We need a pin busbar for our motor starters. Panel builders now link five starters, side by side on a rail, with twelve short wires. It's slow and they mix up phases. I want one insulated bar that feeds three phases to all five: push it into the open line terminals, tighten the screws, done. Call the direction into the terminals "up" and the rail side "rear". Reckon on 30,000 a year. It's a mid-priced product, so cost counts, but not before safety. We have a general electrical-hardware shop with a toolroom, presses, moulding, machining, sheet metal and an assembly line, plus the usual suppliers for plating, profiles, castings and fasteners.

The starters are fixed. They sit at 22.5 mm, each with three terminals 7.15 apart, the middle one on the starter's centre. Each has a funnel 13 deep, 5.2 square at the mouth and 4.5 at the inner end. Beyond that the clamp takes a flat blade 2.6 wide and 1.2 thick, reaching 9.7 in, and grips the last 7. The blade's middle must sit 1.4 to the rear of the funnel's centre, so a second blade fits in front. No bare metal in the funnels, please. Below the starters there's room for a body 112.5 long, 13 deep and 18 high, with no more than 3 mm of it behind the funnels' centre line.

It carries 25 A a phase at 480 V, fed at one end through our infeed terminal, in panels from -25 to +60 °C. It shouldn't warm more than 20 K. Inside, our insulation rules want 5.8 mm between phases through air and 7.3 mm over surfaces. Upstream is a 25 A fuse on a 50 kA supply. The plastic must put itself out after an arc, and fingers mustn't reach live metal once it's fitted. Fitters will push with 100 N and pull with 50 N.

**Design reasoning**

## What the terminals and the voltage dictate

Fifteen blades stand in one row, in threes. Three things shape the rest.

- **The blade is off-centre.** Its rear face is 1.4 + 0.6 = 2.0 mm behind the funnel's centre, and the funnel's inner end reaches 2.25. A straight pin would leave 0.25 mm for insulation, too little to mould. Each pin must therefore run nearer the centre inside the funnel and step rearward as it leaves.
- **Every phase must cross the others.** The blades share one row, but their conductors need 5.8 mm of air and 7.3 mm of surface between them, in a body at most 13 deep.
- **Current enters at one end.** One leg and the first length of each conductor see nearly the full 25 A.

The hand loads are 100 N in and 50 N out. Shared by fifteen pins, that is 6.7 N and 3.3 N each.

## Three conductors in 13 mm

Each phase is a comb: a spine along the bar with five legs that end in the blades. The blade fixes the strip at 1.2 mm, so a one-piece comb needs no internal joints. A spine 6 mm high has 7.2 mm², or 25 / 7.2 = 3.5 A/mm².

| Layout | Result at the brief's limits |
|---|---|
| Spines on edge, only air between | 3 × 1.2 + 2 × 5.8 + two 1.0 walls = 17.2 deep; too deep |
| Spines flat, stacked | a lower leg must pass the spine above: 6 + 5.8 + 1.2 + 2.0 = 15.0 deep, unless every leg gets its own tube |
| Spines on edge, plastic barriers between | 11.8 deep at the foot; chosen |

The legs of the front and middle spines cross over the barriers as flat cranks under the roof. That sets the height: floor 1.0, play 0.2, spine 6.0, air 6.9, crank 1.2, roof 1.0, in all 16.3 mm.

L1 takes the middle slot, L2 the rear and L3 the front. L2 is almost under the pin row and needs only a slight slant. Its spine stands further from L1 than L3's does, which leaves room for ribs that box in its legs.

## A body with fifteen sleeves

| Body | Why it wins or loses |
|---|---|
| Extruded profile with end caps | can't form insulation in the funnels; 450,000 loose sleeves a year |
| Plastic moulded round the combs | three slender combs to hold as little as 1.25 mm apart in the tool, and a thick block that sinks |
| Front and rear shells | a seam down every sleeve, in walls near 0.6 mm |
| One housing, closed underneath | whole sleeves and one seam, away from the pins; chosen |

The sleeves are 13 high, 4.7 square at the root and 4.25 × 4.13 at the top. Their side walls come down to 0.63 mm just under the rounded top edge.

The stepped pin must pass through from inside. From front to rear the S-bend measures 1.05 + 1.2 = 2.25 mm, so the bore is 2.55 deep. A 2.1 mm throat then guides the leg, and the mouth opens rearward with the bend. The comb goes in 1 mm forward of its place and slides back over the last 1.4 mm of travel.

## Keeping the phases apart at the crossings

The cranks' undersides are at 14.1 mm and the spines' tops at 7.2, so 6.9 mm of air remains. Over L1 the short surface path runs straight up a barrier to L3's crank, and 6.9 isn't enough there. L1's spine therefore dips 1 mm under each of the four cranks that cross it, giving 7.9. The price is 6.0 mm² and 4.2 A/mm² in the dips.

With the combs pushed together, the shortest path slants past the end of a dip, about 3.4 mm along the row and 6.7 up: √(3.4² + 6.7²) = 7.5 mm. Roof, cranks and barriers 0.5 mm lower would leave about 7.05 there, short of the 7.3.

The barriers rise to 13.5 and 14.2 mm, with notches where cranks and cross walls pass. The cranks of L1 and L3 also step sideways, by 0.4 and 2.2 mm. The uprights between spine and crank, in neighbouring groups, then stand 8.2 mm apart along the row instead of 5.6.

## Letting the copper float

The spines sit 0.2 mm above the cover's floor, so closing the bar puts no force on them. When the bar is pushed in, the floor bears on their feet, about 339 mm² in all. When it is pulled, the roof and ribs bear on cranks and spines. The blades are 9.9 mm long to make up for the float: at 9.7 they would reach only 9.5 with the combs down on the floor, and the clamp would grip 6.8 of its 7 mm.

L2's only seats are the ribs: two per leg, each 0.61 × 1.2 mm. If one tight screw holds the whole 50 N there, the pressure is 50 / 1.46 = 34 MPa. Hot, moist polyamide may yield at that, so the ribs' width must still be matched to the grade.

## Closing the underside

Screws need bosses that the depth can't spare, and snap hooks can be opened. An ultrasonic shear weld closes the whole rim. The cover overlaps the wall by 0.4 mm a side over a depth of 1.25. A skirt inside locates it, and its 0.25 mm play takes the flash. Only 0.6 mm of wall stands behind the melt, so the nest must back the housing.

## Materials and processes at 30,000 a year

| Piece | Material | Process | What it asks of the shape |
|---|---|---|---|
| Housing | PA6 V0 | injection moulding along the sleeves | 0.5° draft on the long upright faces; cores shut off in the mouths, so no slides |
| Cover | PA6 V0 | injection moulding, two halves | drafted slots and barriers; same resin as the housing, for welding |
| Combs L1, L2, L3 | copper ETP, R290 | progressive die from 1.2 strip | one thickness, inside bend radius 1.0, rounded notches |

Polyamide fills the thin sleeves more readily than PC/ABS, and a V0 grade puts itself out, down to its rated thickness. Laser cutting would spare the dies, but 90,000 combs a year with four bends in every leg, two of them only 1.05 mm apart in offset, belong in a die. No parts are bought in; strip and resin are.

## Assembly, upside down

1. Lay the housing in its nest, open side up.
2. Insert L3, then L1, then L2. The order is forced: L1's spine lies across L3's cranks, and L2's across both.
3. Push in the cover. The wrong way round, it meets the ribs round L2's legs.
4. Weld until the cover is flush and its skirt meets the ribs.
5. Gauge the pins, then test continuity and withstand voltage.

## Check against the brief

One change that the table asks for before release is still open: the model's cover has no supports under the cranks of L1 and L3.

| Target | Verdict |
|---|---|
| Body 112.5 × 13 × 18 | met: 111.1 × 11.8 × 16.3 |
| At most 3 mm behind the funnels' centre | met: 2.4 |
| Terminal pitches, blade size and reach | met: 7.15 and 22.5; 2.6 × 1.2, 9.9 long; 0.35 + 1.05 = 1.4 behind the funnels' centre; with the combs down on the floor the blades reach 9.9 - 0.2 = 9.7 |
| Clamp grips the last 7 mm | met: about 8.4 is straight, and with the combs down on the floor the clamp grips 9.7 - 2.7 = 7.0; if a terminal stops the blades at 9.7 before that, the float gives way, to be tested |
| No bare metal in the funnels | met: sleeves fill the 13 mm depth |
| 5.8 mm air inside | met: 6.9, or 6.7 with the combs at the end of their vertical play |
| 7.3 mm over surfaces | met at nominal sizes: 7.9 as placed, about 7.5 with the combs pushed together; a tolerance sum must show that the parts take no more than the 0.2 left |
| 25 A, rise under 20 K | to be tested; the fed leg runs at up to 25 / 3.12 = 8 A/mm²; an estimated 0.7 W over the 0.0053 m² left exposed once fitted, at 8 W/m²K, gives about 17 K on average; the fed end gets warmer, by how much is still to be calculated |
| 480 V | to be tested; the bare blades are 4.55 apart and rely on the terminals' walls |
| 50 kA behind a 25 A fuse | to be tested; at an assumed 4 kA peak, neighbouring spines push with about 100 N |
| -25 to +60 °C | to be tested; from 20 to 60 °C polyamide grows about 0.17 mm over the 52 mm to the last sleeve, which has 0.13 a side at the funnel's inner end, so the sleeves' width needs another look |
| Self-extinguishing plastic | not shown; the grade must be chosen with a V0 rating at the sleeves' 0.63 mm walls and 0.34 mm lips |
| Finger safety once fitted | to be tested on the starters |
| Push 100 N | **missed if one pin snags**; met if shared: 6.67 N × 7.9 mm / 0.624 mm³ = 84 MPa in L3, against 250 MPa yield; by the same sum, one snagged L3 pin would yield near 20 N, and its crank would sink towards another phase. L2 would reach 100 N × 1.9 mm / 0.624 mm³ = 304 MPa unless its sleeve steadies it, which needs its own sum. Before release the cover needs supports under the cranks of L1 and L3; how they take 100 N on one pin and still keep the 7.3 mm has to be worked out and tested, and may cost more height |
| Pull 50 N | met if shared; one L1 or L3 pin left clamped comes near yield, 50 N × 2.92 mm / 0.624 mm³ = 234 MPa, and is to be tested; if it bends, the roof must bear nearer the pin |
| 30,000 a year | suits dies and moulds |
| Middle price | not costed |

One more weak spot stays open: the sleeves' rear lips thin to 0.34 mm at the very top, where the edge is rounded, and may fill badly. If a moulding trial shows that, the edge there must stay square. I accept two others. The combs use only about a quarter of their strip, by estimate; the rest is sold as clean scrap. A welded bar can't be repaired, so a damaged one is replaced whole.

design.py (build123d, millimetres) builds the pieces and their assembly, and ends with product, the parts list, where each made piece names the folder of its shop programs. Its other words: joins: how the copies of a body hold; order: each copy with the way it comes from, and how far; stands: false if it is held, hung or bolted down; mounted: what a wall, door or bench holds; part_of: the larger machine; yearly: how many are made in a year; spec: the ratings, loads, sizes and flows of such a product; tools: tool points with their payload.

FILE: design.py
"""Three-phase pin busbar for five motor starters, 480 V, 25 A."""
from math import radians, tan

from build123d import *


# Pin row: mates with the line terminals of 22.5 mm motor starters
STARTERS = 5
STARTER_PITCH = 22.5
PIN_PITCH = 7.15
PIN_W = 2.6
PIN_H = 9.9  # reaches 9.7 when the comb is pushed down by its play
STRIP = 1.2

# Housing; length and depth hold at its top
LENGTH = 110.8
DEPTH = 11.5
HEIGHT = 16.3
EDGE_R = 0.2
DRAFT = 0.5  # upright faces lean for the mould
WALL = 1.0
INSIDE_R = 0.5
ROOT_R = 0.25  # under the roof and at the foot of the slots

# Sleeves
SLEEVE_W = 4.7  # square at the root
SLEEVE_H = 13
SIDE_TAPER = 1
FRONT_TAPER = 2
PIN_PLAY = 0.2  # on each side of a pin
MOUTH_D = 2.2  # lets the S-bend slip through
LIP_H = 0.2  # land of the mouth's front lip
THROAT_D = 2.1  # under the lip
THROAT_SUNK = 0.8
FLARE = 0.45  # the mouth opens rearward with the S-bend
BORE_D = 2.55  # room for blade and leg on their way in
FUNNEL_H = 1.0  # leads the blade from bore to throat
ENTRY_W, ENTRY_H = 0.4, 0.6  # leads it from each side into the bore

# Ribs in the housing; with the barriers they keep the phases 7.3 apart over plastic and 5.8 in air, for 480 V
RIB = 0.75  # at the root
CELL_W = 5  # two ribs so far apart and a wall shut in each leg of L2
CELL_Z = 8.5  # lower edge of that wall
STOP_H, STOP_AHEAD = 0.9, 0.35  # a low rib ends before each knee of L1 and L3

# Cover
FLOOR = 1.0
PLAY = 0.2  # beside and under the spines, and between barriers and ribs
END_PLAY = 0.4  # beyond the outermost spine
SKIRT_PLAY = 0.25  # all round
SHEAR = 0.4  # interference of the rim with the housing's wall, on each side
RIM_H = 1.25  # depth of the weld
RIM_LEAD = 30  # the slope above the rim centres the cover and starts the melt on a line
LEAD_IN = 0.2
BARRIER = 0.85  # at the root
REAR_TOP, FRONT_TOP = 13.5, 14.2  # one barrier stays under the cranks of L1, one rises past their knees
NOTCH_W, NOTCH_Z = 1.4, 10.6  # where a cross wall passes the barriers
FRONT_NOTCH_W, REAR_NOTCH_W = 3.6, 7.6  # where a crank of L3 passes them
GUIDE_Z, GUIDE_TOP = 3.5, 7  # straight part and tip of the wedges before the spine of L2

# Combs
SPINE_H = 6  # 7.2 mm2 for 25 A
RELIEF_L, RELIEF_H = 12.5, 1.0  # for creepage, L1's spine dips to 6 mm2 under each crank of L3
CORNER_R = 0.6
SLOT_Y = 3  # front and rear slot, from the middle of the body
LEG_Y = 3.85  # middle of the legs, behind the middle of the body
JOG = 1.05  # the S-bend's step to the rear
JOG_ANGLE = 45
JOG_SUNK = 0.2  # its lower knee lies inside the sleeve
BEND_R = 1.0  # the S-bend's creases take the strip's least radius

ROOF_Z = HEIGHT - WALL
SLEEVE_TOP = HEIGHT + SLEEVE_H
THROAT_Z = SLEEVE_TOP - THROAT_SUNK
LIP_Z = SLEEVE_TOP - LIP_H
TIP_Z = SLEEVE_TOP + PIN_H
FOOT_Z = FLOOR + PLAY  # the spines stay free of the floor, so the weld puts no force on the copper
SEAT_Z = FOOT_Z + SPINE_H  # spines and skirt meet the ribs here
SLOT_W = STRIP + 2 * PLAY
SLOT_PITCH = SLOT_W + BARRIER
MIDDLE_Y = SLOT_PITCH - SLOT_Y
SPINE_L = (STARTERS - 1) * STARTER_PITCH + PIN_W
GROUPS = [(k - (STARTERS - 1) / 2) * STARTER_PITCH for k in range(STARTERS)]

# Place of each comb along the row, and its slot
PHASES = {"L1": (-PIN_PITCH, MIDDLE_Y), "L2": (0, SLOT_Y), "L3": (PIN_PITCH, -SLOT_Y)}
# Angle of each comb's crank and the height of its upper knee
CRANKS = {"L1": (90, ROOF_Z - STRIP / 2), "L2": (30, 9.8), "L3": (90, ROOF_Z - STRIP / 2)}
# The flat cranks step sideways, away from the next group's: how far and at what angle
SKEWS = {"L1": (0.4, 25), "L2": (0, 0), "L3": (-2.2, 45)}
# How far a spine runs past its end legs, to lie under the outermost ribs
OVERHANGS = {"L1": 0, "L2": 2.2, "L3": 0}
ROOTS = {phase: x + SKEWS[phase][0] for phase, (x, _) in PHASES.items()}  # where the legs leave the spines
CROSS_WALLS = [group + (ROOTS["L3"] + STARTER_PITCH + ROOTS["L1"]) / 2 for group in GROUPS[:-1]]
CROSSING_X = (PHASES["L3"][0] + ROOTS["L3"]) / 2  # middle of a crank of L3
RELIEF_X = CROSSING_X - PHASES["L1"][0]
RELIEFS = {"L1": [group + RELIEF_X for group in GROUPS[:-1]], "L2": [], "L3": []}


def lean(height, angle=DRAFT):
    return height * tan(radians(angle))


def plan(z, inset=0):
    """Length and depth of the body at a height, less an inset all round."""
    grow = 2 * (lean(HEIGHT - z) - inset)
    return LENGTH + grow, DEPTH + grow


THROAT_Y = plan(THROAT_Z, WALL)[1] / 2  # its rear side runs on from the rear wall
LIP_Y = THROAT_Y + FLARE - MOUTH_D


def column(sections):
    """A tapered column through rectangles, each (height, y of its rear side, width, depth)."""
    with BuildPart() as part:
        for z, rear, width, depth in sections:
            with BuildSketch(Plane(origin=(0, rear - depth / 2, z))):
                Rectangle(width, depth)
        loft(ruled=True)
    return part.part


def sleeve():
    """One sleeve; its rear face runs on from the body's."""
    taper = column([(HEIGHT + h, DEPTH / 2 - lean(h), SLEEVE_W - 2 * lean(h, SIDE_TAPER),
                     SLEEVE_W - lean(h) - lean(h, FRONT_TAPER)) for h in (-WALL, SLEEVE_H)])
    with BuildPart() as part:
        add(taper)
        fillet(part.edges().filter_by_position(Axis.Z, HEIGHT, TIP_Z), EDGE_R)
    return part.part


def bore():
    """The way through one sleeve: entry, bore, funnel, throat and mouth."""
    width = PIN_W + 2 * PIN_PLAY
    to_roof = THROAT_Z - ROOF_Z
    steps = [(to_roof + 2 * ROOT_R, width + 2 * ENTRY_W, BORE_D), (to_roof - ENTRY_H, width, BORE_D),
             (FUNNEL_H, width, BORE_D), (0, width, THROAT_D)]
    below = [(THROAT_Z - h, THROAT_Y + lean(h), w + 2 * lean(h), d + 2 * lean(h)) for h, w, d in steps]
    flare = [(z, THROAT_Y + FLARE * (z - THROAT_Z) / THROAT_SUNK) for z in (LIP_Z, SLEEVE_TOP)]
    return column(below + [(z, rear, width, rear - LIP_Y) for z, rear in flare])


def ribs():
    """What hangs from the roof, each (places along the row, width, front, rear, lower edge)"""
    in_wall = (DEPTH - WALL) / 2
    bore_front = THROAT_Y - BORE_D - lean(THROAT_Z - ROOF_Z)
    cell_sides = [group + hand * CELL_W / 2 for group in GROUPS for hand in (-1, 1)]
    return [
        # A cell shuts in the middle leg of each group; its sides are the seat of L2 and of the skirt
        (cell_sides, RIB, bore_front - RIB, in_wall, SEAT_Z),
        (GROUPS, CELL_W, bore_front - RIB, bore_front, CELL_Z),
        # The skirt's seats along the front wall
        (cell_sides, RIB, -in_wall, STRIP / 2 - SLOT_Y, SEAT_Z),
        # A cross wall between each two groups reaches into the barriers' notches
        (CROSS_WALLS, RIB, -in_wall, in_wall, NOTCH_Z + PLAY),
        # Stops that place L1 and L3 until the cover is on
        *[([group + ROOTS[phase] for group in GROUPS], RIB, -in_wall, PHASES[phase][1] - STOP_AHEAD, ROOF_Z - STOP_H)
          for phase in ("L1", "L3")],
    ]


def make_housing():
    one_sleeve, one_bore = sleeve(), bore()
    pins = [(group + x, 0) for group in GROUPS for x, _ in PHASES.values()]
    with BuildPart() as housing:
        with BuildSketch():
            Rectangle(*plan(0))
        extrude(amount=HEIGHT, taper=DRAFT)
        fillet(housing.edges().filter_by_position(Axis.Z, FLOOR, TIP_Z), EDGE_R)
        with Locations(pins):
            add(one_sleeve)
        # Room for the combs, open underneath
        with BuildSketch():
            RectangleRounded(*plan(0, WALL), INSIDE_R)
        extrude(amount=ROOF_Z, taper=DRAFT, mode=Mode.SUBTRACT)
        fillet(housing.edges().filter_by_position(Axis.Z, ROOF_Z - PLAY, ROOF_Z + PLAY), ROOT_R)
        chamfer(housing.faces().sort_by(Axis.Z)[0].inner_wires()[0].edges(), LEAD_IN)
        with Locations(pins):
            add(one_bore, mode=Mode.SUBTRACT)
        for places, width, front, rear, edge_z in ribs():
            with BuildSketch(Plane.XY.offset(ROOF_Z)):
                with Locations([(x, (front + rear) / 2) for x in places]):
                    Rectangle(width, rear - front)
            extrude(amount=edge_z - ROOF_Z, taper=DRAFT)
    return housing.part


def make_cover():
    # A tray with a slot for each spine; the wrong way round it meets the cells and won't go in
    slot_l = SPINE_L + 2 * (abs(ROOTS["L1"]) + END_PLAY)
    on_floor = Plane.XY.offset(FLOOR)
    front_y, rear_y, guide_y = MIDDLE_Y - SLOT_PITCH / 2, MIDDLE_Y + SLOT_PITCH / 2, SLOT_Y - SLOT_W / 2
    steps = [(FLOOR, guide_y), (GUIDE_Z, guide_y - lean(GUIDE_Z - FLOOR)), (GUIDE_TOP, rear_y + PLAY)]
    guide = column([(z, y, RIB - 2 * lean(z - FLOOR), y - rear_y) for z, y in steps])
    notches = [([(x, y) for x in CROSS_WALLS for y in (front_y, rear_y)], NOTCH_W, NOTCH_Z),
               ([(group + ROOTS["L3"], front_y) for group in GROUPS], FRONT_NOTCH_W, REAR_TOP),
               ([(group + CROSSING_X, rear_y) for group in GROUPS], REAR_NOTCH_W, NOTCH_Z)]
    with BuildPart() as cover:
        # Rim of the shear joint and its lead-in, as moulded; what stands in the housing's wall melts in the weld
        for z, taper in (0, DRAFT), (RIM_H, RIM_LEAD):
            with BuildSketch(Plane.XY.offset(z)):
                RectangleRounded(*plan(z, WALL - SHEAR), INSIDE_R + SHEAR - lean(z))
            extrude(amount=RIM_H, taper=taper)
        # The skirt locates the cover and keeps the copper far from the seam; its play takes the flash
        with BuildSketch():
            RectangleRounded(*plan(0, WALL + SKIRT_PLAY), INSIDE_R)
        extrude(amount=SEAT_Z, taper=DRAFT)
        with BuildSketch(on_floor):
            Rectangle(slot_l, 2 * SLOT_Y + SLOT_W)
        extrude(amount=SEAT_Z, taper=-DRAFT, mode=Mode.SUBTRACT)
        chamfer(cover.faces().sort_by(Axis.Z)[-1].inner_wires()[0].edges(), LEAD_IN)
        # Phase barriers, run into the skirt at both ends
        for y, top in (rear_y, REAR_TOP), (front_y, FRONT_TOP):
            with BuildSketch(on_floor):
                with Locations((0, y)):
                    Rectangle(slot_l + WALL, BARRIER)
            extrude(amount=top - FLOOR, taper=DRAFT)
            chamfer(cover.edges().group_by(Axis.Z)[-1], LEAD_IN)
        fillet(cover.edges().filter_by_position(Axis.Z, FLOOR - PLAY, FLOOR + PLAY), ROOT_R)
        for places, width, z in notches:
            with BuildSketch(Plane.XY.offset(z)):
                with Locations(places):
                    Rectangle(width, SLOT_W)
            extrude(amount=ROOF_Z - z, taper=-SIDE_TAPER, mode=Mode.SUBTRACT)
        # Wedges hold the spine of L2 off the rear barrier
        with GridLocations(STARTER_PITCH, 0, STARTERS, 1):
            add(guide)
    return cover.part


def knees(phase):
    """Corners (y, z) of a comb's middle line, from the foot of the spine to the tips."""
    angle, z = CRANKS[phase]
    reach = LEG_Y - PHASES[phase][1]
    jog_z = SLEEVE_TOP - JOG_SUNK
    return [(0, FOOT_Z), (0, z - lean(reach, 90 - angle)), (reach, z), (reach, jog_z),
            (reach + JOG, jog_z + lean(JOG, 90 - JOG_ANGLE)), (reach + JOG, TIP_Z)]


def leg(phase):
    """One leg with its pin."""
    step, angle = SKEWS[phase]
    with BuildPart() as part:
        # The bent strip, seen from the end
        with BuildSketch(Plane.YZ):
            with BuildLine():
                FilletPolyline(knees(phase), radius=BEND_R + STRIP / 2)
            trace(line_width=STRIP)
        extrude(amount=PIN_PITCH if step else PIN_W / 2, both=True)
        if step:
            # Its step sideways, seen from above
            middle, half = (LEG_Y - PHASES[phase][1]) / 2, lean(abs(step), 90 - angle) / 2
            with BuildSketch():
                with BuildLine():
                    FilletPolyline((step, -DEPTH), (step, middle - half), (0, middle + half), (0, DEPTH),
                                   radius=CORNER_R + PIN_W / 2)
                trace(line_width=PIN_W)
            extrude(amount=TIP_Z, both=True, mode=Mode.INTERSECT)
    return part.part


def comb(phase):
    """One phase: spine, five legs and their pins in one stamping."""
    one_leg = leg(phase)
    with BuildPart() as part:
        with BuildSketch(Plane.XZ):
            with Locations((SKEWS[phase][0], FOOT_Z + SPINE_H / 2)):
                Rectangle(SPINE_L + 2 * OVERHANGS[phase], SPINE_H)
            for x in RELIEFS[phase]:
                with Locations((x, SEAT_Z - RELIEF_H / 2)):
                    Trapezoid(RELIEF_L, RELIEF_H, 45, rotation=180, mode=Mode.SUBTRACT)
        extrude(amount=STRIP / 2, both=True)
        with GridLocations(STARTER_PITCH, 0, STARTERS, 1):
            add(one_leg)
        corners = part.edges().filter_by(Axis.Y).filter_by_position(Axis.Z, FOOT_Z + PLAY, SEAT_Z + PLAY)
        fillet(corners, CORNER_R)
    return part.part


def make_comb_l1():
    # Middle slot: the cranks cross one barrier and lie flat under the roof
    return comb("L1")


def make_comb_l2():
    # Rear slot: the legs rise nearly straight in their cells, and the spine bears under the cells' sides
    return comb("L2")


def make_comb_l3():
    # Front slot: the cranks cross both barriers and lie flat under the roof
    return comb("L3")


if __name__ == "__main__":
    assembly = Compound(children=[
        Location() * make_housing(),  # Housing-1
        Location(PHASES["L1"]) * make_comb_l1(),  # Comb L1-1
        Location(PHASES["L2"]) * make_comb_l2(),  # Comb L2-1
        Location(PHASES["L3"]) * make_comb_l3(),  # Comb L3-1
        Location() * make_cover(),  # Cover-1
    ])

COMBS = [f"Comb {phase}-1" for phase in PHASES]
PLASTIC = {"material": "PA6 V0", "finish": "#55667a plastic"}
COPPER = {"material": "copper ETP", "finish": "copper"}  # strip in temper R290, yield 250 MPa
# A comb comes in with its blades in line with the throats, then slides home along its S-bends
SLIDE_BACK, SLIDE_UP = 1.0, 1.4
WAY_OUT = [[0, -SLIDE_BACK, -SLIDE_UP], [0, 0, -TIP_Z]]

product = {
    "name": "Three-phase pin busbar for five motor starters",
    "yearly": 30000,
    "pieces": {
        "Housing": {"folder": "housing", **PLASTIC},
        "Cover": {"folder": "cover", **PLASTIC},
        "Comb L1": {"folder": "comb_l1", **COPPER},
        "Comb L2": {"folder": "comb_l2", **COPPER},
        "Comb L3": {"folder": "comb_l3", **COPPER},
    },
    # Ultrasonic shear joint all round, in a nest that backs the walls; it ends with the horn flush on the
    # housing's foot and the skirt on the ribs
    "joins": [["Cover-1", "Housing-1", "weld"]],
    "order": [
        {"put": ["Housing-1"]},
        *[{"put": [f"Comb {phase}-1"], "path": WAY_OUT} for phase in ("L3", "L1", "L2")],
        {"put": ["Cover-1"], "from": [0, 0, -1], "travel": HEIGHT},
    ],
    "stands": False,
    "mounted": COMBS,  # the starters' terminal screws clamp the pins
    "part_of": "row of motor starters",
    "spec": {
        "volts": 480, "amps": 25, "hz": 50, "watts_lost": 0.7, "cooling": "AN",
        "bil_kv": 6,  # once fitted, when the terminals' walls stand between the blades
        "ka": 50,  # prospective, only behind a 25 A fuse upstream
        "ip": 20,  # once fitted
        "size": [*plan(0), TIP_Z], "grams": 46,
        # A comb to the starters' own pattern, blades 2.6 x 1.2 in threes at 22.5, not the modular one at 17.8
        "mates": [[f"Comb {phase}-1", "comb", [x, LEG_Y + JOG, SLEEVE_TOP], [0, 0, 1]] for phase, (x, _) in PHASES.items()],
        "swap": {"pull": [0, 0, -1], "grip": "Housing-1", "release": "terminal screws of the starters",
                 "live": False, "tools": True},
        # A hand pushes it into the open terminals and pulls it out
        "loads": [{"on": "Cover-1", "newtons": 100, "way": [0, 0, 1]},
                  {"on": "Housing-1", "newtons": 50, "way": [0, 0, -1]}],
    },
}
